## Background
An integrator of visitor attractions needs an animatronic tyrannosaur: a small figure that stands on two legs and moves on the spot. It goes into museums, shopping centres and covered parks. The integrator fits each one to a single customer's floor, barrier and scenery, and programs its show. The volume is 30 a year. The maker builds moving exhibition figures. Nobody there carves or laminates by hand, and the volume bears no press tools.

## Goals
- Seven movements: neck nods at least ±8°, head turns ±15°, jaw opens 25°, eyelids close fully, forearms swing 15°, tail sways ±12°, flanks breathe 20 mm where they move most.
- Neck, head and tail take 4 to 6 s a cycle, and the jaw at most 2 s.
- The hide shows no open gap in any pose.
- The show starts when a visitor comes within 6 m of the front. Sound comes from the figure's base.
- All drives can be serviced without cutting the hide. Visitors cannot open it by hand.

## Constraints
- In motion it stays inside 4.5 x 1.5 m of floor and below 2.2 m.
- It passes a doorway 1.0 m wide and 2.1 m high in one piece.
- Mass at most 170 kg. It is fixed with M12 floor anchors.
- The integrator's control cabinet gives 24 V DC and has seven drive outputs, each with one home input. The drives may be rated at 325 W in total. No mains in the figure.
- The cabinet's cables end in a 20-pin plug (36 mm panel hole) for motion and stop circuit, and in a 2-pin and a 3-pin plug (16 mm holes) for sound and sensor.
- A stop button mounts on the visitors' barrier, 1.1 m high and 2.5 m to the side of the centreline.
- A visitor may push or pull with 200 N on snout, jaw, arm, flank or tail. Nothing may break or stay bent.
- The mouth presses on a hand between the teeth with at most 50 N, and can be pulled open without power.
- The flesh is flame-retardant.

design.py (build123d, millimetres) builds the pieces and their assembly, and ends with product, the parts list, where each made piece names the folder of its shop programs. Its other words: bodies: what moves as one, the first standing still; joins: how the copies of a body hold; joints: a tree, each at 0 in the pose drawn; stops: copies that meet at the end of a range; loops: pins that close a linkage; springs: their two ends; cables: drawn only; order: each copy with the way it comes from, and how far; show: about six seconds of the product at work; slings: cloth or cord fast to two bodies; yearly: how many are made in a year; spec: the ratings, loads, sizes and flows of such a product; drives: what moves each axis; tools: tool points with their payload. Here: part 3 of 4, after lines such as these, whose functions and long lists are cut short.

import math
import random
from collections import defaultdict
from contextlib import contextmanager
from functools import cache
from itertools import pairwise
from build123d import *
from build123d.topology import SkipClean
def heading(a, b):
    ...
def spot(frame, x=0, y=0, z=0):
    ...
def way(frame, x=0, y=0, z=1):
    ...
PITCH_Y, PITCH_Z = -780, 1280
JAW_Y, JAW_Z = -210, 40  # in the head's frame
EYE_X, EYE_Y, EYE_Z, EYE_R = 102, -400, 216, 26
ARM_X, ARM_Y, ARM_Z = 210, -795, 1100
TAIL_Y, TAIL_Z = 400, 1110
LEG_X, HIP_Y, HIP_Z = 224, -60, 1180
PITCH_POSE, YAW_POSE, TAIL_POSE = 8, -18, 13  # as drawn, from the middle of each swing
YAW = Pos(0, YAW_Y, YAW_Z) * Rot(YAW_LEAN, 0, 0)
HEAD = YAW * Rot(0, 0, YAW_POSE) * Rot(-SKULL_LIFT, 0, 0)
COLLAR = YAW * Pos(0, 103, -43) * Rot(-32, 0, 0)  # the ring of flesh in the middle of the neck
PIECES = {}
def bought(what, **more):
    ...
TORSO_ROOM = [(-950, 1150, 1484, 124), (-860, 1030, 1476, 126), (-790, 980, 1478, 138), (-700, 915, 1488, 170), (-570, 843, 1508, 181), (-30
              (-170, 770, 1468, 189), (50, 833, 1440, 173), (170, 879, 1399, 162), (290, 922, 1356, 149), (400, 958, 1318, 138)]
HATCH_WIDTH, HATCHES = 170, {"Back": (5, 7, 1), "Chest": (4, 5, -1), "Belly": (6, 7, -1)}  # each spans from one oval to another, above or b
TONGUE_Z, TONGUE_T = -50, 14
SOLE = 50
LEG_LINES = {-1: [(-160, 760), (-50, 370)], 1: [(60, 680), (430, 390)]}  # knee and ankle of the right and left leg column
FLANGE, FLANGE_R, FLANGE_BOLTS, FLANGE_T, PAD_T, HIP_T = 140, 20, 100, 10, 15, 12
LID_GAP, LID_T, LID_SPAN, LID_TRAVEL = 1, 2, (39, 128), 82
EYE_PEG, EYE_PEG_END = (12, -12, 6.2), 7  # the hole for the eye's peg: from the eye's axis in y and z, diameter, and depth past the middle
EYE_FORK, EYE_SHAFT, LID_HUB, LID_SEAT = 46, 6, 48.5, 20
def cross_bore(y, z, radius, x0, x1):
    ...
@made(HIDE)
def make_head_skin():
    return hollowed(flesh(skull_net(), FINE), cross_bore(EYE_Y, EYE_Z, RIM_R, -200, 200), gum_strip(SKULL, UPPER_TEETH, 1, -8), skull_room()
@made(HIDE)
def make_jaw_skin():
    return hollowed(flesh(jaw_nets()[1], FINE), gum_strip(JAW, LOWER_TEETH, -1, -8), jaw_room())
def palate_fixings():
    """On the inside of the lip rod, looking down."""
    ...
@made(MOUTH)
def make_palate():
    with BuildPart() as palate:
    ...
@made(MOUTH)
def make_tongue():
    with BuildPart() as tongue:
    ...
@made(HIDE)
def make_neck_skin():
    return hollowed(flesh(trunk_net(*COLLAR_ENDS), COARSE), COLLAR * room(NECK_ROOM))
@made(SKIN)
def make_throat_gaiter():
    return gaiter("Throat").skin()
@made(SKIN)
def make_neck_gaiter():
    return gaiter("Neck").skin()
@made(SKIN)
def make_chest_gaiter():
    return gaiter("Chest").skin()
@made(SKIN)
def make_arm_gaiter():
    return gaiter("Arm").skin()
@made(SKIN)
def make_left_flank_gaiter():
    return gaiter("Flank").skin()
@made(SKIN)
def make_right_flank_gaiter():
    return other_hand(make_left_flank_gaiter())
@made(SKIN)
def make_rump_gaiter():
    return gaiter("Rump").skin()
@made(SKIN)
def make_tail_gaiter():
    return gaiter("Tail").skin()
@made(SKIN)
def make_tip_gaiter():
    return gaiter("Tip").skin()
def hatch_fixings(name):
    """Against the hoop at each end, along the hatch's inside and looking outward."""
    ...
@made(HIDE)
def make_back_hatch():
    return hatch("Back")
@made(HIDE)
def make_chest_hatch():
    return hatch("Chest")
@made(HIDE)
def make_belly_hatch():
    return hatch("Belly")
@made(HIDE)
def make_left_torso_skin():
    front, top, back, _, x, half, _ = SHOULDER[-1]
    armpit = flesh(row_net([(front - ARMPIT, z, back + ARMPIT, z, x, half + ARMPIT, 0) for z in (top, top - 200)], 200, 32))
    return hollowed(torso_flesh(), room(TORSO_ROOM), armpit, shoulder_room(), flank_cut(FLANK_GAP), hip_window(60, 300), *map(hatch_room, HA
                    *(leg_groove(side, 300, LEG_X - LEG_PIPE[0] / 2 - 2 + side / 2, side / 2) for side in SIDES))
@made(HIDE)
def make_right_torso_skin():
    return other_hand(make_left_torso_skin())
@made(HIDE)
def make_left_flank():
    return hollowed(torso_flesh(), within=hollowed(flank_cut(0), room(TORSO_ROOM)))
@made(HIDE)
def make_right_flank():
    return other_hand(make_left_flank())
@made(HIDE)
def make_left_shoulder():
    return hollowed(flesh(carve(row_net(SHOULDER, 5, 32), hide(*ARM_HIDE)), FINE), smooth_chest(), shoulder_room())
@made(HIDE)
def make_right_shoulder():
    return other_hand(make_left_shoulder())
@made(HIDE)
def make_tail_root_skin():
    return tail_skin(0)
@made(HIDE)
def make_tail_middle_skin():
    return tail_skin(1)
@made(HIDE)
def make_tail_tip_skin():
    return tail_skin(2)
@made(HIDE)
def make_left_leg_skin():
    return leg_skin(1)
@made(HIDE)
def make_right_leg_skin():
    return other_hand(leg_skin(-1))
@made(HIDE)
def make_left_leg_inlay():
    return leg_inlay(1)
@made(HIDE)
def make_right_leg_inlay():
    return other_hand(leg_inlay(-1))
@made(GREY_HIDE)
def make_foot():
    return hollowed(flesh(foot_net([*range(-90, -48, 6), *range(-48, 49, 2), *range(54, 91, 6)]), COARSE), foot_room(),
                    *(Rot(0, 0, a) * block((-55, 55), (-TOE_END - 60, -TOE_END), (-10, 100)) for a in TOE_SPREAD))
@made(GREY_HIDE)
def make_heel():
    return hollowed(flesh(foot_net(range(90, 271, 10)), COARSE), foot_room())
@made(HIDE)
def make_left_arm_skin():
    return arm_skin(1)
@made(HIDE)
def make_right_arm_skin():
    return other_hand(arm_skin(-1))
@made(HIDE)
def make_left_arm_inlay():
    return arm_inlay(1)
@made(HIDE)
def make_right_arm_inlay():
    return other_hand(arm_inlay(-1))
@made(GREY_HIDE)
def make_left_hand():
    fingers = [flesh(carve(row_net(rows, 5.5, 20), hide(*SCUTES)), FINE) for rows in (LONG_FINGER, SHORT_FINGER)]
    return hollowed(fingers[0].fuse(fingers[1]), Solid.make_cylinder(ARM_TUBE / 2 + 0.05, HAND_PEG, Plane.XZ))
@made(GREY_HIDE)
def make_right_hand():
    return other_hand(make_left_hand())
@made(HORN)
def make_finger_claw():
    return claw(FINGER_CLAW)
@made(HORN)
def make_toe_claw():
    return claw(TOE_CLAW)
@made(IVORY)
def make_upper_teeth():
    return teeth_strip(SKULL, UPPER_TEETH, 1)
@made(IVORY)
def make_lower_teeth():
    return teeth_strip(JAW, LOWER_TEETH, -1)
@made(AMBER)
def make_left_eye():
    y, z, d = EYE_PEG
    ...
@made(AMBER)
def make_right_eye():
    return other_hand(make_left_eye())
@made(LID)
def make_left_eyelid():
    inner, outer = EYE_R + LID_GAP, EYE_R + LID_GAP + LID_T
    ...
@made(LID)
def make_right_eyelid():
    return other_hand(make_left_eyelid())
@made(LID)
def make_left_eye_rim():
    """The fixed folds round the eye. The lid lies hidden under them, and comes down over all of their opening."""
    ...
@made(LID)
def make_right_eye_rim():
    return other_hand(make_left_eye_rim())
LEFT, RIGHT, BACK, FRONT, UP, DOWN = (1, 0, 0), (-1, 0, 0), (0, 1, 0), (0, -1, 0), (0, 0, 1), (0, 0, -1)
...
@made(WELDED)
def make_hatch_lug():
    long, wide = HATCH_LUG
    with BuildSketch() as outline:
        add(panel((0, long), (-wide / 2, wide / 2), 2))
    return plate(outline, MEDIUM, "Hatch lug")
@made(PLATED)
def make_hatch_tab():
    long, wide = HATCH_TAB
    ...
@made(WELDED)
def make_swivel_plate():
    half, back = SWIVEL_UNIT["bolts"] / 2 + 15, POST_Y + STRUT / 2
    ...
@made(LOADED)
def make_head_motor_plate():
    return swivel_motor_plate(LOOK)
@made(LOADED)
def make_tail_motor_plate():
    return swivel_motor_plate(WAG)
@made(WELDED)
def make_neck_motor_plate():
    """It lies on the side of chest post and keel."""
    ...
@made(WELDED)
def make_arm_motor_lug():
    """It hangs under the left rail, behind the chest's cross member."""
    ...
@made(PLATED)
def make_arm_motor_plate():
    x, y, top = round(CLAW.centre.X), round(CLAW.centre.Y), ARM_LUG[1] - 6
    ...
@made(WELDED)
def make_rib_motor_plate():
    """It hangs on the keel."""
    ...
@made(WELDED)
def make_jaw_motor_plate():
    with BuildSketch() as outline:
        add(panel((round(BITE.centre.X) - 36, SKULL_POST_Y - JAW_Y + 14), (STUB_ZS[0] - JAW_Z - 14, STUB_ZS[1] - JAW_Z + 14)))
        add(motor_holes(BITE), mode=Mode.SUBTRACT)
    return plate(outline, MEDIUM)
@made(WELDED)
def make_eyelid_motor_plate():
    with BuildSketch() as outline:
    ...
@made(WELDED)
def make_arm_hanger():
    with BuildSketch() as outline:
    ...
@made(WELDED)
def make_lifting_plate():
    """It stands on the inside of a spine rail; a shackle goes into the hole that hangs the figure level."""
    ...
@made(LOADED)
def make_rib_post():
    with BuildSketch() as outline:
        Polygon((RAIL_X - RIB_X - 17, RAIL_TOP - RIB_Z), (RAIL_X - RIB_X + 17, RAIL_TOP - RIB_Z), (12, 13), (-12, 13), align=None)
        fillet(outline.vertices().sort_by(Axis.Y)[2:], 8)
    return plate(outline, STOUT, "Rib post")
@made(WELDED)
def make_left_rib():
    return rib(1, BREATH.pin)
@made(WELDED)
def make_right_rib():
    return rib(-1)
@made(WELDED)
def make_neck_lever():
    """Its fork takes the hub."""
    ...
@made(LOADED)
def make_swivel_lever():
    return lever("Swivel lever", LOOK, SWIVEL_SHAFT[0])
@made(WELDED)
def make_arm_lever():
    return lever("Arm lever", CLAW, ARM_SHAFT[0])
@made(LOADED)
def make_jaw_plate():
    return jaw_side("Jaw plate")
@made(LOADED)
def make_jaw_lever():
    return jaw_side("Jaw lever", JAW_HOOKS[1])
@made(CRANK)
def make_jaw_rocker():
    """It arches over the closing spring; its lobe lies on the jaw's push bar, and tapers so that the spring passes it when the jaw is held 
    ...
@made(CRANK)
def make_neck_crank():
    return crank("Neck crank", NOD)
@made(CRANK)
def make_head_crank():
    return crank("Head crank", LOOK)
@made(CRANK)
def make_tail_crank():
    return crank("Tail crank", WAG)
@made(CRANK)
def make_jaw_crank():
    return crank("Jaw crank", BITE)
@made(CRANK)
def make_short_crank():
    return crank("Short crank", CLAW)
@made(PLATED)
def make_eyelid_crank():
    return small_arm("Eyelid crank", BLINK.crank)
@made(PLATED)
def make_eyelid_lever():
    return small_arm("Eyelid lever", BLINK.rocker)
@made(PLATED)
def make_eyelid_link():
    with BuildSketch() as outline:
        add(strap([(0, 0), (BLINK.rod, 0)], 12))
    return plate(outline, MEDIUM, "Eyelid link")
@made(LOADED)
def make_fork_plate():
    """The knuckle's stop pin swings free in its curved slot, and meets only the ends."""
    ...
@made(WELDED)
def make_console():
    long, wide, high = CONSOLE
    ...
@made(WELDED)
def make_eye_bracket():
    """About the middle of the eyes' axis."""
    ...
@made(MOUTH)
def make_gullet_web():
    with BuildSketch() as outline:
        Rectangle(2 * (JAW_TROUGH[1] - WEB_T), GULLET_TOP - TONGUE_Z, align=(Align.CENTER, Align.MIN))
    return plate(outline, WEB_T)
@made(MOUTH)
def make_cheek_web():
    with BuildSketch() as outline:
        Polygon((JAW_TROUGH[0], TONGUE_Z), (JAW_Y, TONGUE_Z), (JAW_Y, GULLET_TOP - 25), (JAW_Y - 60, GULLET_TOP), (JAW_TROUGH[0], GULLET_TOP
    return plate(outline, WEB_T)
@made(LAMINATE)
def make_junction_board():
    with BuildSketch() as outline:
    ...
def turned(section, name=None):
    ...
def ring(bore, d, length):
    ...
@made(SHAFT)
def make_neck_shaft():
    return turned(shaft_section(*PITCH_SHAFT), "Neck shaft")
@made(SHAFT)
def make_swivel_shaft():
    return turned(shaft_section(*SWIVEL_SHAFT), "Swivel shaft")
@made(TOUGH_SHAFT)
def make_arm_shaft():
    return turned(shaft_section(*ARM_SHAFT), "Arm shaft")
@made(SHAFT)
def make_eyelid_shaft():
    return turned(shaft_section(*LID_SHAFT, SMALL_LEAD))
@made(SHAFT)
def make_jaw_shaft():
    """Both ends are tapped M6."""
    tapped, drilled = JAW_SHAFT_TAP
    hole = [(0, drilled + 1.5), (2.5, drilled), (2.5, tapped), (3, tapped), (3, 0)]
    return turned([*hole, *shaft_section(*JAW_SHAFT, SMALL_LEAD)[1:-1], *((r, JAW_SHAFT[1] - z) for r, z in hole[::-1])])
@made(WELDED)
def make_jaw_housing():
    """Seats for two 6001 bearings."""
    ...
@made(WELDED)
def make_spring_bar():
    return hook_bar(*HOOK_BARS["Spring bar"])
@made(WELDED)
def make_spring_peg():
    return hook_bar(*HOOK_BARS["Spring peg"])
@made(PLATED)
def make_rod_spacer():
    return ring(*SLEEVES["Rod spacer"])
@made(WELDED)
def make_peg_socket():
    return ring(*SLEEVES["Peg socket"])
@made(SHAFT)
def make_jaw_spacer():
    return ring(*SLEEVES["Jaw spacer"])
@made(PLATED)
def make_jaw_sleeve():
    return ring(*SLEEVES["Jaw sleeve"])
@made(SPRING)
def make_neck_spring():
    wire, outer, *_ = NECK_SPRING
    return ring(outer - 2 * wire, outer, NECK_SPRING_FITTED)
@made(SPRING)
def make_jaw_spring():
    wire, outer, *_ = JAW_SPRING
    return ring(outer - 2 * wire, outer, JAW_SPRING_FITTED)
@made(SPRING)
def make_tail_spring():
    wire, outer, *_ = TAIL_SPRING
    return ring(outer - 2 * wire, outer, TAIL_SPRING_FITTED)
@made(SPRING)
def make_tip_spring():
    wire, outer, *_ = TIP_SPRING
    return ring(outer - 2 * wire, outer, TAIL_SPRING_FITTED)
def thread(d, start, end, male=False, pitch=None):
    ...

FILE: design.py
def with_socket(section, key, deep):
    with BuildPart() as screw:
        add(turned(section))
        with BuildSketch(Plane.XY.offset(section[-1][1])):
            RegularPolygon(key / 2, 6, major_radius=False)
        extrude(amount=-deep, mode=Mode.SUBTRACT)
    return screw.part


def cap_screw(d, length):
    head, key = CAP_SCREW[d]
    return with_socket([(0, -length), (d / 2 - 0.4, -length), (d / 2, 0.4 - length), (d / 2, 0), (head / 2, 0), (head / 2, 0.9 * d), (0.45 * head, d), (0, d)], key, 0.55 * d)


@bought("ISO4762 M3x8")
def make_screw_m3x8():
    return cap_screw(3, 8)


@bought("ISO4762 M3x10")
def make_screw_m3x10():
    return cap_screw(3, 10)


@bought("ISO4762 M4x8")
def make_screw_m4x8():
    return cap_screw(4, 8)


@bought("ISO4762 M6x12")
def make_screw_m6x12():
    return cap_screw(6, 12)


@bought("ISO4762 M6x16")
def make_screw_m6x16():
    return cap_screw(6, 16)

@bought("ISO4762 M8x30")
def make_screw_m8x30():
    return cap_screw(8, 30)


@bought("ISO4762 M10x25")
def make_screw_m10x25():
    return cap_screw(10, 25)


@bought("ISO4762 M10x30")
def make_screw_m10x30():
    return cap_screw(10, 30)


@bought("ISO4762 M12x25")
def make_screw_m12x25():
    return cap_screw(12, 25)


def set_screw(d):
    return with_socket([(0, -SET_SCREW), (d / 2 - 0.4, -SET_SCREW), (d / 2, 0.4 - SET_SCREW), (d / 2, 0), (0, 0)], d / 2, 1.5)


@bought("ISO4026 M3x5")
def make_set_screw_m3():
    return set_screw(3)


@bought("ISO4026 M5x5")
def make_set_screw_m5():
    return set_screw(5)


def shoulder_screw(d, length):
    m, tail, head, high, key = SHOULDER_SCREW[d]
    return with_socket([(0, -tail), (m / 2, -tail), (m / 2, 0), ((d - SLIP) / 2, 0), ((d - SLIP) / 2, length), (head / 2, length), (head / 2, length + high), (0, length + high)], key, high / 2)


def shoulder_entry(d, length, grams):
    m, tail, *_ = SHOULDER_SCREW[d]
    return bought(f"shoulder screw {d} x {length}, M{m}, 12.9", material="alloy steel 12.9", finish="blackened steel", grams=grams, threads=[thread(m, (0, 0, 0), (0, 0, -tail), True)])


@shoulder_entry(4, 6, 1.7)
def make_link_screw():
    return shoulder_screw(4, 6)


@shoulder_entry(*RIB_PIN, 49)
def make_rib_screw():
    return shoulder_screw(*RIB_PIN)


@shoulder_entry(BUSH[0], FORK_HIGH, 51)
def make_knuckle_screw():
    return shoulder_screw(BUSH[0], FORK_HIGH)


@bought("slotted spring pin ISO 8752 6 x 60, heavy duty, 26.04 kN", material="spring steel", finish="oiled spring steel", grams=8)
def make_stop_pin():
    return spring_pin(STOP_PIN, FORK_HIGH)


def nut(d, flats, high, collar=0):
    with BuildPart() as hexagon:
        with BuildSketch():
            RegularPolygon(flats / 2, 6, major_radius=False)
        extrude(amount=high)
        if collar:
            Cylinder(0.47 * flats, high + collar, align=STANDING)
        Hole(d / 2)
    return hexagon.part


@bought("ISO4035 M8")
def make_jam_nut():
    return nut(8, 13, 4)


@bought("ISO4035 M10")
def make_rib_nut():
    return nut(10, 16, 5)


@bought("ISO7040 M8")
def make_lock_nut():
    return nut(8, 13, 6.8, 2.4)


@bought("shim ring 4 x 8 x 0.5, steel, DIN 988", material="steel", finish="steel", grams=0.15)
def make_link_washer():
    return ring(*WASHER[4])


@bought("large washer ISO 7093 M6, 18 x 1.6", material="zinc steel", finish="zinc steel", grams=2.8)
def make_end_washer():
    return ring(*WASHER[6])


@bought("spring lock washer M10, DIN 7980, square section, 10.2 x 16 x 2.5", material="zinc steel", finish="zinc steel", grams=2)
def make_swivel_washer():
    return ring(*SPRING_WASHER[10])


@bought("spring lock washer M12, DIN 7980, square section, 12.2 x 18 x 2.5", material="zinc steel", finish="zinc steel", grams=2.3)
def make_flange_washer():
    return ring(*SPRING_WASHER[12])


@bought("ISO7089 M10")
def make_block_washer():
    return ring(*WASHER[10])


def spring_pin(d, length):
    with BuildPart() as pin:
        add(turned([(r, -z) for r, z in sleeve_section(0.6 * d, d, length, 0.6)]))
        Box(0.12 * d, d, length, align=(Align.CENTER, Align.MAX, Align.MAX), mode=Mode.SUBTRACT)
    return pin.part


@bought("slotted spring pin ISO 8752 6 x 40, heavy duty, 26.04 kN", material="spring steel", finish="oiled spring steel", grams=5.3)
def make_long_spring_pin():
    return spring_pin(6, 40)


@bought("slotted spring pin ISO 8752 5 x 24, heavy duty, 17.54 kN", material="spring steel", finish="oiled spring steel", grams=2.2)
def make_short_spring_pin():
    return spring_pin(5, 24)


def stud(centres):
    length = centres - 2 * (ROD_END - ROD_GRIP)
    return turned([(0, -length), (3.4, -length), (4, 0.6 - length), (4, 0), (0, 0)])


RODS = {100: "Arm rod", 120: "Short rod", 160: "Middle rod", 220: "Long rod"}  # by the distance of their ends' centres


@bought("ROD M8x52")
def make_arm_rod():
    return stud(100)


@bought("ROD M8x72")
def make_short_rod():
    return stud(120)


@bought("ROD M8x112")
def make_middle_rod():
    return stud(160)


@bought("ROD M8x172")
def make_long_rod():
    return stud(220)


ROD_END_NAME = "ball-jointed rod eye, M8 right-hand inside, for an 8 mm pin"


@bought(ROD_END_NAME, material="zinc steel", finish="zinc steel", grams=32.7, threads=[thread(8, (ROD_END, 0, 0), (ROD_END - 16, 0, 0))])
def make_rod_end():
    with BuildPart() as body:
        Cylinder(EYE_D / 2, EYE_WIDTH)
        add(cross_bore(0, 0, 6.25, 9.5, ROD_END))
        with BuildSketch(Plane.YZ.offset(ROD_END)):
            RegularPolygon(7, 6, major_radius=False)
        extrude(amount=-5)
        add([cross_bore(0, 0, 4, ROD_END - 16, ROD_END), ball(0, 0.03)], mode=Mode.SUBTRACT)
    return body.part


def ball(bore, play=0):
    rim = [(math.sqrt((BALL_D / 2) ** 2 - z ** 2) + play, z) for z in range(-BALL_WIDTH // 2, BALL_WIDTH // 2 + 1, 4)]
    return turned([(bore / 2, rim[0][1]), *rim, (bore / 2, rim[-1][1])])


@bought(ROD_END_NAME, material="bearing steel", finish="chrome", grams=10.3)
def make_rod_end_ball():
    return ball(8.02)


PILLOW_NAME = "cast pillow block P205 with sealed insert, bore 25, two set screws"


def race(bore, d, z0, z1, middle, play=0):
    """An inner ring along z, with the row of balls as a rib."""
    r = d / 2 + play
    return turned([(bore / 2, z0), (r, z0), (r, middle - 2 - play), (r + 2, middle - 2 - play), (r + 2, middle + 2 + play), (r, middle + 2 + play), (r, z1), (bore / 2, z1)])


@bought(PILLOW_NAME, material="cast iron", finish="green paint", grams=715)
def make_pillow_block():
    """About its shaft, which lies along z; the foot is at -y."""
    long, wide, thick = PILLOW_FOOT
    with BuildPart() as housing:
        with BuildSketch(Plane.XZ.offset(PILLOW_H)):
            RectangleRounded(long, wide, 11)
            with GridLocations(PILLOW_BOLTS, 0, 2, 1):
                SlotOverall(18, 13, mode=Mode.SUBTRACT)
        extrude(amount=-thick)
        with BuildSketch():
            Circle(34.5)
            Polygon((-38, -30), (38, -30), (34.5, 0), (-34.5, 0), align=None)
        extrude(amount=13, both=True)
        add(race(0, PILLOW_RING[0], -wide, wide, 0, 0.05), mode=Mode.SUBTRACT)
    return housing.part


def grub_frames(name):
    """On the bore of an inner ring, looking out along its two set screws."""
    _, bore, z = COLLARS[name]
    return [Rot(0, 0, a) * frame((bore / 2, 0, z), LEFT, UP) for a in (-45, -135)]


def ring_entry(unit, name, grams):
    return bought(unit, material="bearing steel 100Cr6", finish="bright steel", grams=grams, threads=[thread(COLLARS[name][0], spot(at), spot(at, z=3.5)) for at in grub_frames(name)])


def collared(name, inner):
    with BuildPart() as collar:
        add(inner)
        with Locations([at * Pos(0, 0, -1) for at in grub_frames(name)]):
            Cylinder(COLLARS[name][0] / 2, SET_SCREW + 2, align=STANDING, mode=Mode.SUBTRACT)
    return collar.part


@ring_entry(PILLOW_NAME, "Pillow block ring", 86)
def make_pillow_block_ring():
    return collared("Pillow block ring", race(PITCH_SHAFT[0], *PILLOW_RING, 0))


def flange_unit(bolts, hole, ear, wide, flange, hub, ring, **_):
    with BuildPart() as housing:
        with BuildSketch():
            with PolarLocations(0, 2):
                add(taper(bolts / 2, wide / 2, ear / 2))
            with GridLocations(bolts, 0, 2, 1):
                Circle(hole / 2, mode=Mode.SUBTRACT)
        extrude(amount=flange)
        Cylinder(0.46 * wide, hub, align=STANDING)
        add(race(0, ring, 0, hub, 0.6 * hub, 0.05), mode=Mode.SUBTRACT)
    return housing.part


def flange_ring(bore, hub, ring, high, **_):
    return race(bore, ring, 2, high, 0.6 * hub)


SWIVEL_UNIT_NAME, ARM_UNIT_NAME = "oval flange bearing unit UCFL204, shaft 20, two set screws", "oval flange bearing unit KFL002, shaft 15, two set screws"


@bought(SWIVEL_UNIT_NAME, material="cast iron", finish="green paint", grams=400)
def make_swivel_bearing():
    return flange_unit(**SWIVEL_UNIT)


@ring_entry(SWIVEL_UNIT_NAME, "Swivel bearing ring", 60)
def make_swivel_bearing_ring():
    return collared("Swivel bearing ring", flange_ring(**SWIVEL_UNIT))


@bought(ARM_UNIT_NAME, material="zinc alloy", finish="zinc alloy", grams=55)
def make_arm_bearing():
    return flange_unit(**ARM_UNIT)


@ring_entry(ARM_UNIT_NAME, "Arm bearing ring", 22)
def make_arm_bearing_ring():
    return collared("Arm bearing ring", flange_ring(**ARM_UNIT))


@bought("BEARING 6001")
def make_jaw_bearing():
    _, inner, outer, wide = JAW_BEARING
    return turned(sleeve_section(inner + 0.6, outer, wide))


@bought("BEARING 6001")
def make_jaw_bearing_ring():
    bore, inner, _, wide = JAW_BEARING
    return ring(bore, inner, wide)


def flanged_bush(bore, seat, long, flange, high):
    r = (seat + BUSH_OVER) / 2
    return turned([(bore / 2, -long), (r - 0.3, -long), (r, 0.3 - long), (r, 0), (flange / 2, 0), (flange / 2, high), (bore / 2, high)])


@bought("flanged sintered bush 6 x 10 x 6, flange 14 x 2", material="sintered bronze SINT-A50, oil-soaked", finish="bronze", grams=3)
def make_eyelid_bush():
    return flanged_bush(EYE_SHAFT, *EYE_BUSH)


@bought("flanged sintered bush 12 x 18 x 12, flange 24 x 3", material="sintered bronze SINT-A50, oil-soaked", finish="bronze", grams=15)
def make_rib_bush():
    return flanged_bush(RIB_PIN[0], *RIB_BUSH)


def composite_entry(sizes, grams):
    bore, seat, long, flange, high = sizes
    return bought(f"flanged composite bush {bore} x {seat} x {long + high}, flange {flange}", material="mild steel strip with sintered bronze and PTFE lining", finish="tin-plated steel", grams=grams)


@composite_entry(BUSH, 3.3)
def make_pivot_bush():
    return flanged_bush(*BUSH)


@composite_entry(ROCKER_BUSH, 4.9)
def make_rocker_bush():
    return flanged_bush(*ROCKER_BUSH)


def motor_plug(size):
    return Pos(*MOTOR_PLUG, -GEARBOXES[size][1] - PLUG_HIGH / 2)


def gearmotor(size):
    """The wiper kind: three tapped bosses end at z = 0, the motor lies beside the wheel toward -x, its keyed three-pin plug is on the back."""
    (d, length), (wheel, back, beside, behind), front = MOTORS[size][3:5], GEARBOXES[size], MOTOR_LEGS
    with BuildPart() as case:
        with Locations((0, 0, -front)):
            Cylinder(wheel / 2, back - front, align=HANGING)
        chamfer(case.edges().filter_by(GeomType.CIRCLE), 3)
        with Locations((0, 0, MEDIUM)):
            Cylinder(MOTOR_BOSS / 2, front + MEDIUM, align=HANGING)
        with PolarLocations(MOTOR_BOLTS / 2, 3):
            Cylinder(7, front, align=HANGING)
        add(cross_bore(beside, -d / 2 - 2, 13, -behind, 26))
        with Locations(frame((-behind, beside, -d / 2 - 2), RIGHT, UP)):
            add(turned([(0, -8), (d / 2 - 10, -8), (d / 2, 0), (d / 2, length - 10), (d / 2 - 5, length - 5), (11, length - 5), (9, length), (0, length)]))
        with Locations(motor_plug(size)):
            Box(26, 16, PLUG_HIGH, align=(Align.MIN, Align.CENTER, Align.CENTER))
            Box(10, 20, 3, align=(Align.MIN, Align.CENTER, Align.MAX))
        with PolarLocations(MOTOR_BOLTS / 2, 3):
            Cylinder(3, 14, align=HANGING, mode=Mode.SUBTRACT)
        add(race(0, MOTOR_COLLAR, -30.1, MEDIUM, -20, 0.05), mode=Mode.SUBTRACT)
    return case.part


def output_shaft():
    seat = LEVER_Z - MOTOR_Z
    with BuildPart() as shaft:
        add(race(0, MOTOR_COLLAR, -30, seat, -20))
        with BuildSketch(Plane.XY.offset(seat)):
            Circle(MOTOR_SHAFT / 2)
            Rectangle(MOTOR_FLATS, 2 * MOTOR_SHAFT, mode=Mode.INTERSECT)
        extrude(amount=THICK - 0.5)
        with Locations((0, 0, seat + THICK)):
            Cylinder(3, 15, align=HANGING, mode=Mode.SUBTRACT)
    return shaft.part


def motor_entry(size, shaft=False):
    watts, rpm, torque, *_, grams = MOTORS[size]
    name, end = f"worm gear motor 24 V {watts} W, {rpm} rpm, {torque} N m, wiper type, with park and thermal switch", LEVER_Z - MOTOR_Z + THICK
    if shaft:
        return bought(name, material="steel", finish="steel", grams=65, threads=[thread(6, (0, 0, end - 0.5), (0, 0, end - 15))])
    return bought(name, material="aluminium and steel", finish="black paint", grams=grams - 65,
                  threads=[thread(6, polar(MOTOR_BOLTS / 2, a), polar(MOTOR_BOLTS / 2, a) - (0, 0, 14)) for a in (0, 120, 240)])


@motor_entry("Neck")
def make_neck_motor():
    return gearmotor("Neck")


@motor_entry("Neck", shaft=True)
def make_neck_motor_shaft():
    return output_shaft()


@motor_entry("Swivel")
def make_swivel_motor():
    return gearmotor("Swivel")


@motor_entry("Swivel", shaft=True)
def make_swivel_motor_shaft():
    return output_shaft()


@motor_entry("Jaw")
def make_jaw_motor():
    return gearmotor("Jaw")


@motor_entry("Jaw", shaft=True)
def make_jaw_motor_shaft():
    return output_shaft()


@motor_entry("Light")
def make_light_motor():
    return gearmotor("Light")


@motor_entry("Light", shaft=True)
def make_light_motor_shaft():
    return output_shaft()


BLINK_MOTOR, BLINK_RPM, BLINK_TORQUE = "small worm gear motor 24 V 5 W, 60 rpm, 0.28 N m, with park and thermal switch and leads", 60, 0.28


@bought(BLINK_MOTOR, material="zinc alloy", finish="zinc alloy", grams=147, threads=[thread(3, (x, y, 0), (x, y, -5.5)) for x, y in BLINK_BOLTS])
def make_eyelid_motor():
    long, wide, high = BLINK_BOX
    with BuildPart() as case:
        extrude(panel((BLINK_END - long, BLINK_END), (-wide / 2, wide / 2), 3), high, dir=DOWN)
        Cylinder(5, 0.8, align=STANDING)
        add(cross_bore(0, -high / 2, BLINK_CAN[0] / 2, BLINK_END - long - BLINK_CAN[1], BLINK_END - long))
        Hole(EYE_SHAFT / 2 + 0.05)
        with Locations(BLINK_BOLTS):
            Cylinder(1.5, 5.5, align=HANGING, mode=Mode.SUBTRACT)
    return case.part


@bought(BLINK_MOTOR, material="steel", finish="steel", grams=8.6)
def make_eyelid_motor_shaft():
    with BuildPart() as shaft:
        with Locations((0, 0, BLINK_OUT)):
            Cylinder((EYE_SHAFT - SLIP) / 2, BLINK_OUT + BLINK_BOX[2], align=HANGING)
            with Locations((0, 0.5 - EYE_SHAFT)):
                Box(EYE_SHAFT, EYE_SHAFT, 11, align=HANGING, mode=Mode.SUBTRACT)
    return shaft.part


@bought("round spacer M3 x 5, bore 3.2, outside 6, nylon", material="PA6", finish="white plastic", grams=0.12)
def make_board_spacer():
    return ring(3.2, 6, BOARD_LIFT)


@bought("nylon snap-in grommet for a 12 mm hole, bore 9.5, 2 mm panel", material="PA66", finish="black plastic", grams=0.6)
def make_grommet():
    """It is pushed in from outside; four fingers catch behind the tube's wall."""
    bore, hole, flange, high, long, barb = GROMMET
    with BuildPart() as grommet:
        add(turned([(bore / 2, -long), (hole / 2 - barb, -long), (hole / 2 + barb, -BASE_WALL - 0.3), (hole / 2, -BASE_WALL - 0.3), (hole / 2, 0), (flange / 2, 0), (flange / 2, high), (bore / 2, high)]))
        with PolarLocations(hole / 2, 4):
            Box(hole / 2, 2.5, long, align=HANGING, mode=Mode.SUBTRACT)
    return grommet.part


@bought("cable gland M20 x 1.5, cable 7 to 13 mm, nylon, IP68", material="PA6", finish="grey plastic", grams=13, threads=[thread(GLAND[0], (0, 0, 0), (0, 0, -GLAND[1]), True)])
def make_cable_gland():
    d, long, spanner, high = GLAND
    with BuildPart() as gland:
        add(turned([(0, -long), (d / 2, -long), (d / 2, high - 7), (spanner / 2 - 1, high - 7), (spanner / 2 - 2, high - 3), (8, high), (0, high)]))
        for z, height in ((0, 6.5), (10, 10)):
            with BuildSketch(Plane.XY.offset(z)):
                RegularPolygon(spanner / 2, 6, major_radius=False)
            extrude(amount=height)
        Hole(HARNESS / 2)
    return gland.part


def cable_tie(size, lead, corner=3):
    """Drawn tight round a tube along z and the leads on its +x side, with the tail cut off."""
    wide, thick = TIE_STRAP
    with BuildPart() as loop:
        with BuildSketch(), Locations((lead / 2, 0)):
            RectangleRounded(size + lead + 2 * thick, size + 2 * thick, corner + thick)
            RectangleRounded(size + lead, size, corner, mode=Mode.SUBTRACT)
        extrude(amount=wide / 2, both=True)
        with Locations((-size / 2 - thick / 2, 0)):
            Box(*TIE_HEAD, align=(Align.MAX, Align.CENTER, Align.CENTER))
    return loop.part


def tie_entry(length, grams):
    return bought(f"cable tie 3.6 x {length}, nylon, 180 N", material="PA66", finish="white plastic", grams=grams, flexible=True)


@tie_entry(300, 1.4)
def make_rail_tie():
    return cable_tie(RAIL, LEAD)


@tie_entry(300, 1.4)
def make_motor_tie():
    can = MOTORS["Swivel"][3]
    return cable_tie(can, LEAD, can / 2 - 1)


@tie_entry(200, 1)
def make_neck_tie():
    return cable_tie(STRUT, LEAD)


@tie_entry(200, 1)
def make_skull_tie():
    return cable_tie(SKULL_TUBE, LEAD)


@tie_entry(200, 1)
def make_crown_tie():
    return cable_tie(BRACE, SIGNAL)


@bought("loudspeaker box 8 ohm 40 W", material="ABS", finish="black plastic", grams=2400)
def make_loudspeaker():
    wide, deep, high = SPEAKER
    with BuildPart() as cabinet:
        with BuildSketch(Plane.XZ):
            Polygon((-wide / 2, 0), (wide / 2, 0), (wide / 2, high), (0, high), (-wide / 2, 0.68 * high), align=None)
        extrude(amount=deep / 2, both=True)
        chamfer(cabinet.edges().filter_by(lambda edge: edge.center().Z > 1), 5)
        Box(SPEAKER_FEET[0] + 14, SPEAKER_FEET[1] + 20, 4, align=STANDING)
        with Locations(corners(*SPEAKER_FEET)):
            Hole(CLEAR[4] / 2)
        with BuildSketch(Plane.XZ.offset(deep / 2)):  # the grille
            with Locations((0, 0.36 * high)), GridLocations(0, 14, 1, 11):
                Rectangle(wide - 40, 5)
        extrude(amount=-3, mode=Mode.SUBTRACT)
    return cabinet.part


@bought("passive infrared motion sensor 12 to 24 V, 90 degrees, 7 m", material="ABS", finish="black plastic", grams=70)
def make_motion_sensor():
    with BuildPart() as sensor:
        with BuildSketch():
            RectangleRounded(*SENSOR[:2], 6)
        extrude(amount=SENSOR[2])
        with Locations((0, 8, SENSOR[2])):
            Cone(13, 7, 8, align=STANDING)
        Box(SENSOR_FEET + 12, 16, 4, align=STANDING)
        with GridLocations(SENSOR_FEET, 0, 2, 1):
            Hole(CLEAR[4] / 2)
    return sensor.part


def panel_socket(d, pins):
    """Its collar lies on z = 0; the keyed shell stands above, the potted back below."""
    with BuildPart() as shell:
        add(turned([(0, -22), (d / 2 - 2, -22), (d / 2 - 2, -10), (d / 2, -10), (d / 2, 0), (d / 2 + 2, 0), (d / 2 + 2, 2), (d / 2, 2), (d / 2, 9), (d / 2 - 1.5, 9), (d / 2 - 1.5, 1), (0, 1)]))
        with Locations((0, 0, 1)):
            with PolarLocations(0.3 * d - 1, pins):
                Cylinder(0.75, 7, align=STANDING)
            with Locations((0, d / 2 - 1.5)):
                Box(1.5, 2, 8, align=STANDING)
    return shell.part


def panel_entry(name, d, pitch, grams, male=True, finish="nickel"):
    return bought(name, material="zinc alloy" if finish == "nickel" else "PA6", finish=finish, grams=grams, threads=[thread(d, (0, 0, 0), (0, 0, -10 if male else 4), male, pitch)])


STOP_STATION = "emergency stop button in a wall box with cable gland, 40 mm head, twist release, 1 NC"


@panel_entry("circular panel socket, 36 mm, 20 pins, keyed, IP67, 10 A a pin", 36, 1.5, 85)
def make_motion_socket():
    return panel_socket(36, 20)


@panel_entry("panel nut M36 x 1.5", 36, 1.5, 15, False)
def make_motion_socket_nut():
    return nut(36, 41, 4)


@panel_entry("GX16 panel socket, 2 pins, 125 V, 7 A", 16, 1, 9)
def make_speaker_socket():
    return panel_socket(16, 2)


@panel_entry("GX16 panel socket, 3 pins, 125 V, 7 A", 16, 1, 9)
def make_sensor_socket():
    return panel_socket(16, 3)


@panel_entry("panel nut M16 x 1", 16, 1, 3, False)
def make_socket_nut():
    return nut(16, 19, 4)


@panel_entry("gland lock nut M20 x 1.5, nylon", GLAND[0], 1.5, 2, False, "grey plastic")
def make_cable_gland_nut():
    return nut(GLAND[0], 27, 4)


@bought(STOP_STATION, material="ABS", finish="yellow plastic", grams=100)
def make_stop_box():
    with BuildPart() as case:
        with BuildSketch():
            RectangleRounded(*STOP_BOX[:2], 5)
        extrude(amount=STOP_BOX[2])
    return case.part


@bought(STOP_STATION, material="PA6", finish="red plastic", grams=28)
def make_stop_button():
    return turned([(0, 0), (14.75, 0), (14.75, 11), (9, 11), (9, 20), (20, 20), (20, 30), (17, 36), (10, 39), (0, 39)])


# ---------------------------------------------------------------- putting it together

PLACES, BODIES, JOINS, STEPS = defaultdict(list), defaultdict(list), [], [[]]
JOINTS, LOOPS, STOPS, SPRINGS, SLINGS, DRIVES, PLUGS = [], [], [], [], [], [], {}


def place(name, at, body):
    PLACES[name].append(at)
    BODIES[body].append(f"{name}-{len(PLACES[name])}")
    return BODIES[body][-1]


def join(copy, **kinds):
    JOINS.extend([copy, other, kind] for kind, others in kinds.items() for other in ([others] if isinstance(others, str) else others))


def step(copies, come, travel):
    """It comes from one way, or along several moves, which are counted from its place outward."""
    STEPS[-1].append({"put": copies, **({"path": [list(move) for move in come]} if isinstance(come[0], (list, tuple)) else {"from": list(come), "travel": travel})})


def put(name, at, body="frame", come=None, travel=100, **kinds):
    """Lists a copy with its place, body and joins as the next step of assembly; it comes along its own z unless a way is given."""
    copy = place(name, at, body)
    step([copy], come or way(at), travel)
    join(copy, **kinds)
    return copy


def put_unit(fixed, moving, come, travel=60):
    """The two parts of a bought unit, each as name, place and body."""
    pair = [place(*fixed), place(*moving)]
    step(pair, come, travel)
    return pair


@contextmanager
def aside(name, come, travel=100):
    """What is built on the bench, and then comes in as one."""
    STEPS.append([])
    yield
    steps = STEPS.pop()
    STEPS[-1].append({"group": name, "steps": steps})
    step([f"@{name}"], come, travel)


def screws(d, length, at, points, body="frame", clear=2, washer=None):
    """All screws and set screws go in with medium thread locker."""
    for seat in (at * Pos(*point) for point in points):
        if washer:
            put(washer, seat, body, travel=10)
        put(f"Screw m{d}x{length}", seat * Pos(0, 0, SPRING_WASHER[d][2] if washer else 0), body, travel=length + clear)


def tie(name, at, body, carrier):
    copy = place(name, at, body)
    STEPS[-1].append({"put": [copy], "in_place": "tied"})
    join(copy, tie=carrier)


def hinge(name, on, moves, at, swing=None, **more):
    JOINTS.append({"name": name, "type": "hinge", "on": on, "moves": moves, "at": spot(at), "axis": way(at), **({"range": list(swing)} if swing else {}), **more})


def bearing_unit(name, sizes, at, bolt, on, moves, come=None, washer=None):
    _, inner = put_unit((name, at, on), (f"{name} ring", at, moves), come or way(at))
    screws(*bolt, at, [(side * sizes["bolts"] / 2, 0, sizes["flange"]) for side in SIDES], on, washer=washer)
    return inner


def lock_rings(rings, body):
    for name, number in (copy.split("-") for copy in rings):
        for at in grub_frames(name):
            put(f"Set screw m{COLLARS[name][0]}", PLACES[name][int(number) - 1] * at * Pos(0, 0, SET_SCREW - SLIP / 2), body, travel=8)


def end_screw(at, body):
    put("End washer", at, body, travel=10)
    screws(6, 12, at, [(0, 0, WASHER[6][2])], body)


def pin_rod(body, end):
    put("Rod spacer", end * Pos(0, 0, LEVER_Z + THICK), body, way(end, 0, 1, 0), 20)
    screws(8, 30, end, [(0, 0, BALL_WIDTH / 2)], body)


def connecting_rod(name, at, first, second, rod_way=(), pinned=2):
    """A threaded rod with two ball ends between the pins (body, point) of two levers. It gives its far end, which may be left to be pinned later."""
    (body, a), (other, b) = first, second
    length, line = round((b - a).length), at * Pos(a) * Rot(0, 0, heading(tuple(a), tuple(b)))
    ends = [(body, line), (other, line * Pos(length, 0) * Rot(0, 0, 180))]
    for owner, end in ends[:pinned]:
        put("Rod spacer", end * Pos(0, 0, LEVER_Z + THICK), owner, travel=15)
    with aside(name, [way(at, z=10), *rod_way]):
        put(RODS[length], line * frame((ROD_END - ROD_GRIP, 0, 0), RIGHT, BACK), name)
        for owner, end in ends:
            put("Jam nut", end * frame((ROD_END, 0, 0), LEFT, BACK), name, way(end, -1, 0, 0), 20)
            put_unit(("Rod end", end, name), ("Rod end ball", end, owner), way(end, -1, 0, 0), 20)
    for owner, end in ends[:pinned]:
        screws(8, 30, end, [(0, 0, BALL_WIDTH / 2)], owner)
    hinge(name, body, name, line)
    LOOPS.append({"between": [name, other], "at": spot(ends[1][1]), "axis": way(at)})
    return ends[1]


def driven(axis, drive, on, unit, rpm, torque):
    """The worm holds the pose, so there is no brake. Ratings are those at the lever, in the middle of its swing."""
    hinge(f"{axis} crank", on, f"{axis} crank", drive.at * drive.motor)
    ratio = drive.rocker / drive.crank
    DRIVES.append({"joint": axis, "by": unit, "rated": round(torque * ratio, 1), "peak": round(2 * torque * ratio, 1), "speed": round(6 * rpm / ratio, 1)})


def crank_drive(axis, drive, size, crank_name, on, moves, motor_way=(), rod_way=(), pinned=2):
    seat, hub, body = drive.at * drive.motor * Pos(0, 0, MOTOR_Z), drive.at * Pos(drive.centre) * Rot(0, 0, drive.turn), f"{axis} crank"
    unit = put_unit((f"{size} motor", seat, on), (f"{size} motor shaft", hub * Pos(0, 0, MOTOR_Z), body), [way(seat, z=-22), *motor_way])
    screws(6, 16, seat, [polar(MOTOR_BOLTS / 2, a) + (0, 0, MEDIUM) for a in (0, 120, 240)], on, 32)
    put(crank_name, hub * Pos(0, 0, LEVER_Z), body, travel=25)
    end_screw(hub * Pos(0, 0, LEVER_Z + THICK), body)
    driven(axis, drive, on, unit, *MOTORS[size][1:3])
    PLUGS[axis] = [on, seat * motor_plug(size)]
    return connecting_rod(f"{axis} rod", drive.at, (body, drive.crank_pin), (moves, drive.pin), rod_way, pinned)


def hook_spring(name, first, second, bar_d, come):
    """An extension spring between the middles (body, point) of two bars; its hooks lie in their grooves."""
    a, b = Vector(first[1]), Vector(second[1])
    along = (b - a).normalized()
    copy = put(name, frame(a + along * bar_d / 2, along, along.cross(Vector(come)).cross(along)), first[0], come, 30)
    SPRINGS.append({"copy": copy, "from": [first[0], list(a + along * bar_d / 2)], "to": [second[0], list(b - along * bar_d / 2)]})


def stay(name, at, body, side, reach, y, face, z, weld):
    """It lies on the back (1) or front (-1) of a hoop, and reaches in to its carrier."""
    return put(name, at * frame((side * (reach - 2), y + face * (HOOP_BAR + STAYS[name][0]) / 2, z), (-side, 0, 0), UP), body, way(at, side, 0, 0), weld=weld)


def hoop(name, at, body, *levels, come=1):
    """A hoop on its stays. Each level has their name and height, then the carrier and the face of the left and of the right one."""
    y, low, *_ = row = HOOPS[name]
    stays = [(kind, side, face, z, carrier) for kind, z, carriers, faces in levels for side, carrier, face in zip(SIDES, carriers, faces)]
    first = [stay(kind, at, body, side, width_at(row, z), y, face, z, carrier) for kind, side, face, z, carrier in stays if face != come]
    ring = put(f"{name} hoop", at * frame((0, y, low + hoop_depth(row) / 2), FRONT, LEFT), body, way(at, 0, come, 0), 700, weld=first)
    for kind, side, face, z, carrier in stays:
        if face == come:
            stay(kind, at, body, side, width_at(row, z), y, face, z, [carrier, ring])
    return ring


def horseshoe_place(heel, half, nose, radius, z):
    return HEAD * Pos(-half, heel, z) * Rot(0, 0, -horseshoe_moves(heel, half, nose, radius)[1][0] / 2)


def foot_place(side):
    return Pos(side * LEG_X, LEG_LINES[side][1][0], SOLE)


def weld_base():
    """All steel frames are MIG welded, then painted."""
    x, z, front, back = (BASE_WIDTH - BASE_TUBE) / 2, BASE_TUBE / 2, BASE_FRONT + BASE_TUBE / 2, BASE_BACK - BASE_TUBE / 2
    nose = put("Base end", frame((-x, front, z), LEFT, BACK))
    rails = [put("Base rail", frame((side * x, front, z), BACK, (-side, 0, 0)), come=UP, weld=nose) for side in SIDES]
    end = put("Base end", frame((-x, back, z), LEFT, FRONT), come=UP, weld=rails)
    members = [put("Base cross member", frame((z - x, LEG_LINES[side][1][0], z), LEFT, BACK), come=UP, weld=rails) for side in SIDES]
    for side, rail, member in zip(SIDES, rails, members):
        put("Foot pad", foot_place(side), weld=member)
        for y in (BASE_FRONT + ANCHOR_IN, BASE_BACK - ANCHOR_IN):
            put("Anchor lug", Pos(side * (x - z - ANCHOR / 2), y), weld=rail)
    put("Console", Pos(CONSOLE_X, BAY_Y, SOLE), weld=[members[0], end])
    put("Speaker tray", Pos(SPEAKER_X, BAY_Y, SOLE), weld=[members[0], end])
    put("Sensor plate", frame((0, front + 10, SENSOR_Z), FRONT, LEFT), come=UP, weld=nose)

def wire_base():
    shelf, mount = PLACES["Speaker tray"][0] * Pos(0, 0, MEDIUM), PLACES["Sensor plate"][0] * Pos(0, 0, MEDIUM)
    for k, end in enumerate(PLACES["Base end"], 1):
        put("Grommet", end * frame(HOLES["Base end"][0]["at"], LEFT, UP), travel=20, snap=f"Base end-{k}")
    put("Loudspeaker", shelf)
    screws(4, 8, shelf * Pos(0, 0, 4), corners(*SPEAKER_FEET))
    put("Motion sensor", mount)
    screws(4, 8, mount, [(side * SENSOR_FEET / 2, 0, 4) for side in SIDES])
    for name, (x, _) in PANEL_HOLES.items():
        top = Pos(CONSOLE_X + x, BAY_Y, SOLE + CONSOLE[2])
        put(name, top)
        put(f"{name} nut" if f"{name} nut" in PIECES else "Socket nut", top * Pos(0, 0, -CONSOLE_T) * Rot(180, 0, 0), travel=50)
    # The stop station lies at the end of its 5 m lead. On site it is screwed to the visitors' barrier, 1.1 m high and in sight of the head
    put_unit(("Stop box", STOP_AT, "frame"), ("Stop button", STOP_AT * Pos(0, 0, STOP_BOX[2]), "frame"), UP)


def weld_swivel(at, body, post, motor_plate):
    for z in SWIVEL_SEATS:
        put("Swivel plate", at * Pos(0, 0, z - STOUT), body, way(at, 0, -1, 0), weld=post)
    put(motor_plate, at * Pos(0, 0, HUB_FOOT - THICK - LEVER_Z + MOTOR_Z), body, way(at, 0, 1, 0), 40, weld=post)


def weld_swivel_hub(turned_at, drive, body):
    hub = put("Swivel hub", turned_at * Pos(0, 0, HUB_FOOT), body)
    put("Swivel lever", drive.at * Pos(0, 0, LEVER_Z) * Rot(0, 0, drive.angle), body, way(drive.at, z=-1), weld=hub)
    return hub


def swivel_bearings(at, on, moves):
    return [bearing_unit("Swivel bearing", SWIVEL_UNIT, at * Pos(0, 0, z), (10, 25), on, moves, way(at, 0, -1, 0), "Swivel washer") for z in SWIVEL_SEATS]


def swivel_shaft(turned_at, body, hub, rings):
    shaft = put("Swivel shaft", turned_at * Pos(0, 0, SWIVEL_SEATS[0]), body, travel=220)
    lock_rings(rings, body)
    put("Long spring pin", turned_at * frame((-SWIVEL_HUB / 2, 0, SWIVEL_PIN_Z), RIGHT, UP), body, travel=45, press=[hub, shaft])


def weld_torso():
    hips = put("Hip beam", frame((HIP_T - HIP_X, HIP_Y, BEAM_Z), LEFT, BACK))
    rails = [put("Spine rail", frame((side * RAIL_X, RAIL_FRONT, RAIL_TOP - RAIL / 2), BACK, LEFT), come=UP, weld=hips) for side in SIDES]
    chest, rump = (put("Spine cross member", frame((-RAIL_X - RAIL / 2, y, BEAM_Z), LEFT, BACK), come=DOWN, weld=rails) for y in (CHEST_Y, RUMP_Y - RAIL / 2))
    posts = [put("Truss post", Pos(0, y, KEEL_TOP), come=DOWN, weld=beam) for y, beam in ((CHEST_Y, chest), (HIP_Y, hips))]
    keel = put("Keel", frame((0, KEEL_FRONT, KEEL_TOP - STRUT / 2), BACK, LEFT), come=DOWN, weld=posts)
    for end in (1, -1):
        put("Truss brace", frame((0, HIP_Y + end * (STRUT / 2 + BRACE_RISE), KEEL_TOP), (0, -end, 1), (0, -end, -1)), come=LEFT, weld=[keel, posts[1]])
    weld_swivel(TAIL_SWIVEL, "frame", put("Tail post", Pos(0, TAIL_Y - POST_Y, KEEL_TOP - STRUT), come=BACK, weld=[keel, rump]), "Tail motor plate")
    put("Neck motor plate", NOD.at * Pos(0, 0, MOTOR_Z), come=RIGHT, weld=[keel, posts[0]])
    put("Arm motor lug", CLAW.at * Pos(0, 0, MOTOR_Z + MEDIUM), come=DOWN, weld=rails[0])
    put("Rib motor plate", BREATH.at * Pos(0, 0, MOTOR_Z), come=DOWN, weld=keel)
    put("Spring bar", frame(SPRING_FOOT - (SPRING_BAR[1] / 2, 0, 0), LEFT, BACK), come=DOWN, weld=keel)
    put("Board tray", Pos(0, HIP_Y, RAIL_TOP), weld=rails)
    for side, rail in zip(SIDES, rails):
        put("Hip plate", frame((side * (HIP_X - HIP_T), HIP_Y, HIP_Z), (side, 0, 0), UP), weld=hips)
        put("Bearing pad", frame((side * RAIL_X, PITCH_Y - PILLOW_FOOT[0] / 2, RAIL_TOP + PAD[1] / 2), BACK, RIGHT), come=UP, weld=rail)
        put("Arm hanger", frame((side * HANGER_X, ARM_Y, ARM_Z), (side, 0, 0), (0, side, 0)), come=DOWN, weld=rail)
        put("Rib post", rib_place(side, (THICK + RIB_PLAY + STOUT) / 2 + RIB_BUSH[3], STOUT), come=UP, weld=rail)
        put("Lifting plate", frame((side * (RAIL_X - RAIL / 2), LIFT_Y, RAIL_TOP), (-side, 0, 0), (0, -side, 0)), travel=30, weld=rail)
    hoops = [hoop(name, Location(), "frame", ("Rail stay", RAIL_TOP + STAYS["Rail stay"][0] / 2, rails, (-end, -end)),
                  ("Long stay" if name == names[-1] else "Keel stay", KEEL_TOP - STRUT - HOOP_BAR / 2, (keel, keel), (-end, end)), come=end)
             for end, names in ((-1, ("Loin", "Belly", "Withers", "Chest")), (1, ("Hip", "Croup", "Rump"))) for name in names]
    for name, (*ends, _) in HATCHES.items():
        for at, row in zip(hatch_fixings(name), [TORSO_ROOM[k] for k in ends]):
            put("Hatch lug", at * Pos(0, 0, -THIN - MEDIUM), come=way(at, 1, 0, 0), travel=20, weld=[f"{carrier} hoop-1" for carrier in HOOPS if HOOPS[carrier] == row])
    return hoops


def rib_place(side, behind=0, thickness=THICK):
    return frame((side * RIB_X, RIB_Y + behind + side * thickness / 2, RIB_Z), (0, -side, 0), (side, 0, 0))


def fit_ribs():
    """Each carries a pad of the flank on its slats, and lifts it by up to 25 mm as the figure breathes."""
    for side, name in SIDES.items():
        body, pivot = f"{name.lower()} ribs", frame((side * RIB_X, RIB_Y + THICK / 2, RIB_Z), FRONT, LEFT)
        with aside(body, (side, 0, 0), 200):
            rib = put(f"{name} rib", rib_place(side), body)
            ends = [[Vector(side * slat_x(y, z), y, z) for y in (RIB_Y - SLAT[1] / 2, RIB_Y)] for z in SLAT_ZS]
            for a, b in ends:
                put("Rib slat", Plane(a, z_dir=b - a).location, body, (side, 0, 0), weld=rib)
            boss = put("Rib boss", pivot, body, weld=rib)
            for end in (pivot * Rot(180, 0, 0), pivot * Pos(0, 0, SAWN["Rib boss"][1])):
                put("Rib bush", end, body, travel=20, press=boss)
        seat = pivot * Pos(0, 0, -RIB_BUSH[3] - RIB_PLAY / 2)
        put("Rib screw", seat, travel=50)
        put("Rib nut", seat * Pos(0, 0, -STOUT) * Rot(180, 0, 0), travel=10)
    hinge("breathing", "frame", "left ribs", BREATH.at, (0, 4))
    hinge("right ribs", "frame", "right ribs", rib_place(-1))
    crank_drive("breathing", BREATH, "Light", "Short crank", "frame", "left ribs")
    connecting_rod("rib tie", BREATH.at, ("left ribs", polar(TIE_ARM, TIE_ANGLE)), ("right ribs", Vector(-2 * RIB_X, 0) - polar(TIE_ARM, TIE_ANGLE)), [(0, -20, 0), (0, 0, 250)])


def fit_board():
    for x, y in corners(*BOARD_HOLES):
        put("Board spacer", BOARD_AT * Pos(x, y, -BOARD_LIFT))
    put("Junction board", BOARD_AT)
    screws(3, 10, BOARD_AT * Pos(0, 0, BOARD[2]), corners(*BOARD_HOLES))


def arm_hub_place(x):
    return frame((x - ARM_HUB[1] / 2, ARM_Y, ARM_Z), LEFT, FRONT)


def pin_arm_hub(x, hub):
    put("Short spring pin", frame((x, ARM_Y - 12, ARM_Z), FRONT, LEFT), "arms", travel=30, press=[hub, "Arm shaft-1"])


def fit_arm_shaft():
    rings = [bearing_unit("Arm bearing", ARM_UNIT, frame((side * HANGER_X, ARM_Y, ARM_Z), (-side, 0, 0), (0, -side, 0)), (6, 12), "frame", "arms") for side in SIDES]
    with aside("arm lever", FRONT, 200):
        hub = put("Arm hub", arm_hub_place(ARM_LEVER_X), "arms")
        put("Arm lever", CLAW.at * Pos(0, 0, LEVER_Z) * Rot(0, 0, CLAW.angle), "arms", LEFT, weld=hub)
    put("Arm shaft", frame((-ARM_SHAFT[1] / 2, ARM_Y, ARM_Z), LEFT, FRONT), "arms", travel=450)
    lock_rings(rings, "arms")
    pin_arm_hub(ARM_LEVER_X, hub)
    hinge("forearms", "frame", "arms", frame((0, ARM_Y, ARM_Z), RIGHT, FRONT), (-10, 10))
    mount = CLAW.at * Pos(0, 0, MOTOR_Z)
    with aside("arm drive", [(9, 0, 0), (0, 40, 0), (16, 0, 0), (0, 165, 0), (200, 0, 0)]):  # its crank faces the neck's, so it comes and goes as one
        put("Arm motor plate", mount)
        far_end = crank_drive("forearms", CLAW, "Light", "Short crank", "frame", "arms", pinned=1)
    screws(6, 12, mount * Rot(180, 0, 0), [(x, -y) for x, y in ARM_LUG_BOLTS])
    pin_rod(*far_end)


def fit_neck():
    rings, axle = [], YAW * frame(NECK_ROOT, LEFT, DOWN)
    for side in SIDES:
        at = frame((side * RAIL_X, PITCH_Y, PITCH_Z), (-side, 0, 0), (0, -side, 0))
        rings.append(put_unit(("Pillow block", at, "frame"), ("Pillow block ring", at * Rot(0, 0, 180), "neck"), UP)[1])
        for end in (1, -1):
            seat = Pos(side * RAIL_X, PITCH_Y + end * PILLOW_BOLTS / 2, PITCH_Z - PILLOW_H + PILLOW_FOOT[2])
            put("Block washer", seat)
            screws(10, 30, seat, [(0, 0, WASHER[10][2])])
    with aside("neck frame", FRONT, 500):
        hub = put("Neck hub", axle * Pos(0, 0, -PITCH_HUB[1] / 2), "neck")
        beam = put("Neck beam", YAW * frame((0, POST_Y + STRUT / 2, NECK_ROOT.Z), BACK, LEFT), "neck", way(YAW), weld=hub)
        arm = put("Neck lever", NOD.at * Pos(0, 0, LEVER_Z) * Rot(0, 0, NOD.angle), "neck", way(YAW, 0, 1, 0), weld=hub)
        put("Spring bar", frame(SPRING_HEAD - (SPRING_BAR[1] / 2, 0, 0), LEFT, BACK), "neck", weld=arm)
        post = put("Neck post", YAW * Pos(0, POST_Y, NECK_ROOT.Z - STRUT / 2), "neck", LEFT, weld=beam)
        weld_swivel(YAW, "neck", post, "Head motor plate")
        collar = YAW.inverse() * COLLAR
        z = (POST_Y + (STRUT + HOOP_BAR) / 2 - spot(collar, y=HOOP_BAR)[1]) / way(collar)[1]
        hoops = [hoop("Nape", COLLAR, "neck", ("Long stay", z, (post, post), (1, 1)), come=-1)]
    shaft = put("Neck shaft", axle * Pos(0, 0, -PITCH_SHAFT[1] / 2), "neck", travel=200)
    lock_rings(rings, "neck")
    put("Long spring pin", axle * frame((-PITCH_HUB[0] / 2, 0, PITCH_PIN_X), RIGHT, UP), "neck", travel=45, press=[hub, shaft])
    hinge("neck pitch", "frame", "neck", axle, (-10 - PITCH_POSE, 10 - PITCH_POSE))
    crank_drive("neck pitch", NOD, "Neck", "Neck crank", "frame", "neck", [(0, 205, 0), (-200, 0, 0)], [(0, 0, -40), (0, 200, 0), (0, 0, 500)])
    for side in SIDES:
        hook_spring("Neck spring", ("frame", SPRING_FOOT + (side * SPRING_X, 0, 0)), ("neck", SPRING_HEAD + (side * SPRING_X, 0, 0)), SPRING_BAR[0], BACK)
    return hoops


def weld_skull(turned_at):
    up, ahead, beside = way(HEAD), way(HEAD, 0, -1, 0), way(HEAD, -1, 0, 0)
    hub = weld_swivel_hub(turned_at, LOOK, "head")
    spine = put("Skull spine", HEAD * frame((0, SPINE_START, SPINE_Z), FRONT, UP), "head", weld=hub)
    post = put("Skull post", HEAD * Pos(0, SKULL_POST_Y, SPINE_Z - SKULL_TUBE / 2), "head", ahead, weld=spine)
    crown = put("Crown bar", HEAD * frame((0, SKULL_POST_Y - SKULL_TUBE / 2, CROWN_Z - BRACE / 2), FRONT, UP), "head", weld=post)
    put("Jaw housing", HEAD * frame((-JAW_HOUSING[1] / 2, JAW_Y, JAW_Z), LEFT, UP), "head", ahead, weld=post)
    put("Jaw stop", HEAD * frame((0, SKULL_POST_Y - SKULL_TUBE / 2, JAW_STOP.Y), FRONT, UP), "head", weld=post)
    stubs = [put("Motor stub", HEAD * frame((-SKULL_TUBE / 2, SKULL_POST_Y, z), RIGHT, UP), "head", weld=post) for z in STUB_ZS]
    put("Jaw motor plate", BITE.at * Pos(0, 0, MOTOR_Z), "head", beside, weld=stubs)
    bracket = put("Eye bracket", HEAD * Pos(0, EYE_Y, EYE_Z), "head", way(HEAD, z=-1), weld=crown)
    for side in SIDES:
        put("Peg socket", PLACES["Eye bracket"][0] * frame((side * EYE_FORK, *EYE_PEG[:2]), (side, 0, 0), UP), "head", weld=bracket)
    put("Eyelid motor plate", BLINK.at * Pos(0, 0, BLINK_MOTOR_Z), "head", way(HEAD, 1, 0, 0), weld=crown)
    snout = put("Snout tube", HEAD * Pos(0, CROWN_END, CROWN_Z - BRACE / 2) * Rot(SNOUT_SLOPE, 0, 0) * frame((0, 0, 0), FRONT, UP), "head", ahead, weld=crown)
    lip = put("Lip rod", horseshoe_place(*LIP_ROD, LIP_Z), "head", way(HEAD, z=-1), weld=snout)
    arches = [put(f"{name} arch", HEAD * frame((half - HOOP_BAR / 2, y, foot), FRONT, UP), "head", up, 200, weld=carriers)
              for (name, (y, _, half, foot)), carriers in zip(ARCHES.items(), ([crown], [crown, lip], [lip]))]
    for at in palate_fixings():
        put("Hatch lug", HEAD * at * Pos(0, 0, -THIN - MEDIUM), "head", travel=20, weld=lip)
    cross = put("Throat stay", HEAD * frame((-SAWN["Throat stay"][1] / 2, THROAT_Y, THROAT_STAY_Z), LEFT, UP), "head", up, weld=spine)
    put("Throat arch", HEAD * frame((HOOP_BAR / 2 - THROAT_R, THROAT_Y, THROAT_Z + THROAT_LEG), FRONT, DOWN), "head", way(HEAD, z=-1), 200, weld=cross)
    return hub, arches


def fit_eyelid_drive():
    for side in SIDES:
        put("Eyelid bush", HEAD * frame((side * EYE_FORK, EYE_Y, EYE_Z), (side, 0, 0), UP), "head", travel=20, press="Eye bracket-1")
    seat, hub, arm = BLINK.at * BLINK.motor * Pos(0, 0, BLINK_MOTOR_Z), BLINK.at * Pos(BLINK.centre) * Rot(0, 0, BLINK.turn), BLINK.at * Rot(0, 0, BLINK.angle)
    unit = put_unit(("Eyelid motor", seat, "head"), ("Eyelid motor shaft", hub * Pos(0, 0, BLINK_MOTOR_Z), "eyelids crank"),
                    [way(HEAD, *move) for move in ((15, 0, 0), (0, 0, -45), (-35, 0, 0), (0, 0, -150))])
    screws(3, 8, seat * Pos(0, 0, THIN), BLINK_BOLTS, "head")
    put("Eyelid crank", hub * Pos(0, 0, BLINK_LEVER_Z), "eyelids crank", travel=10)
    put("Eyelid lever", arm * Pos(0, 0, BLINK_LEVER_Z), "eyelids", way(HEAD, z=-1))
    put("Eyelid shaft", HEAD * frame((-LID_HUB - LID_SEAT, EYE_Y, EYE_Z), LEFT, UP), "eyelids", travel=150)
    for at, body, flat in ((hub, "eyelids crank", 0.5), (arm, "eyelids", SLIP / 2)):
        put("Set screw m3", at * frame((0, flat - EYE_SHAFT / 2 - SET_SCREW, BLINK_LEVER_Z / 2), FRONT, UP), body, travel=20)
    line, pins = BLINK.at * Pos(BLINK.crank_pin) * Rot(0, 0, heading(tuple(BLINK.crank_pin), tuple(BLINK.pin))), ((0, "eyelids crank"), (BLINK.rod, "eyelids"))
    for x, body in pins:
        put("Link washer", line * Pos(x, 0), body, travel=10)
    put("Eyelid link", line * Pos(0, 0, WASHER[4][2] + 0.25), "eyelids rod", travel=10)
    for x, body in pins:
        put("Link screw", line * Pos(x, 0), body, travel=15)
    hinge("eyelids", "head", "eyelids", HEAD * frame((0, EYE_Y, EYE_Z), LEFT, UP), (0, LID_TRAVEL))
    driven("eyelids", BLINK, "head", unit, BLINK_RPM, BLINK_TORQUE)
    hinge("eyelids rod", "eyelids crank", "eyelids rod", line)
    LOOPS.append({"between": ["eyelids rod", "eyelids"], "at": spot(line, BLINK.rod), "axis": way(line)})
    PLUGS["eyelids"] = ["head", seat * Pos(BLINK_END - BLINK_BOX[0] - BLINK_CAN[1], 0, -BLINK_BOX[2] / 2)]


def fit_jaw():
    """The motor only pushes the mouth open. A spring draws the jaw up after the rocker, with 11 N m against its weight's 9, so that the two move as one.
    On a hand the jaw stays behind and presses with 15 N; at any time it can be pulled open, as far as a stop that takes the pull off the gearbox."""
    axle = HEAD * frame((0, JAW_Y, JAW_Z), LEFT, BACK)
    ends = [axle, axle * Rot(180, 0, 0)]
    for end in ends:
        at = end * Pos(0, 0, JAW_HOUSING[1] / 2 - JAW_BEARING[3])
        join(put_unit(("Jaw bearing", at, "head"), ("Jaw bearing ring", at, "jaw"), way(at), 20)[0], press="Jaw housing-1")
        if end is axle:
            put("Jaw sleeve", at * Rot(180, 0, 0), "jaw", travel=40)
        put("Jaw spacer", end * Pos(0, 0, JAW_HOUSING[1] / 2), "jaw", travel=10)
    with aside("rocker", way(axle, z=-1), 30):
        rocker = put("Jaw rocker", axle * Pos(0, 0, -ROCKER_X), "jaw")
        put("Rocker bush", axle * Pos(0, 0, THICK - ROCKER_X), "jaw", travel=20, press=rocker)
    with aside("jaw frame", way(HEAD, 0, -0.6, -0.8), 200):
        cross = put("Jaw bar", HEAD * frame((-SAWN["Jaw bar"][1] / 2, JAW_BAR_Y, JAW_BAR_Z), LEFT, UP), "jaw")
        plates = [put(name, axle * Pos(0, 0, z), "jaw", way(HEAD, 0, 1, 0), weld=cross) for name, z in (("Jaw plate", JAW_PLATE_X), ("Jaw lever", -JAW_PLATE_X - THICK))]
        put("Push bar", axle * Pos(polar(PUSH_ARM, PUSH_ANGLE) - (0, 0, JAW_PLATE_X)), "jaw", way(HEAD), weld=plates)  # welded on the half away from the rocker's lobe
        chin = put("Chin tube", HEAD * frame((0, JAW_BAR_Y - BRACE / 2, JAW_BAR_Z), FRONT, UP), "jaw", weld=cross)
        put("Jaw rod", horseshoe_place(*JAW_ROD, TONGUE_Z - WIRE / 2), "jaw", weld=[cross, chin])
    put("Jaw shaft", axle * Pos(0, 0, -JAW_SHAFT[1] / 2), "jaw", travel=85)
    for end in ends:
        end_screw(end * Pos(0, 0, JAW_PLATE_X + THICK), "jaw")
    hook_spring("Jaw spring", *(("jaw", spot(axle, *hook, z)) for hook, z in zip(JAW_HOOKS, (THICK / 2 - ROCKER_X, -JAW_PLATE_X - THICK / 2))), HOOK_HOLE, way(axle, z=-1))
    hinge("jaw", "head", "jaw", axle, (0, 30))
    crank_drive("jaw", BITE, "Jaw", "Jaw crank", "head", "jaw")
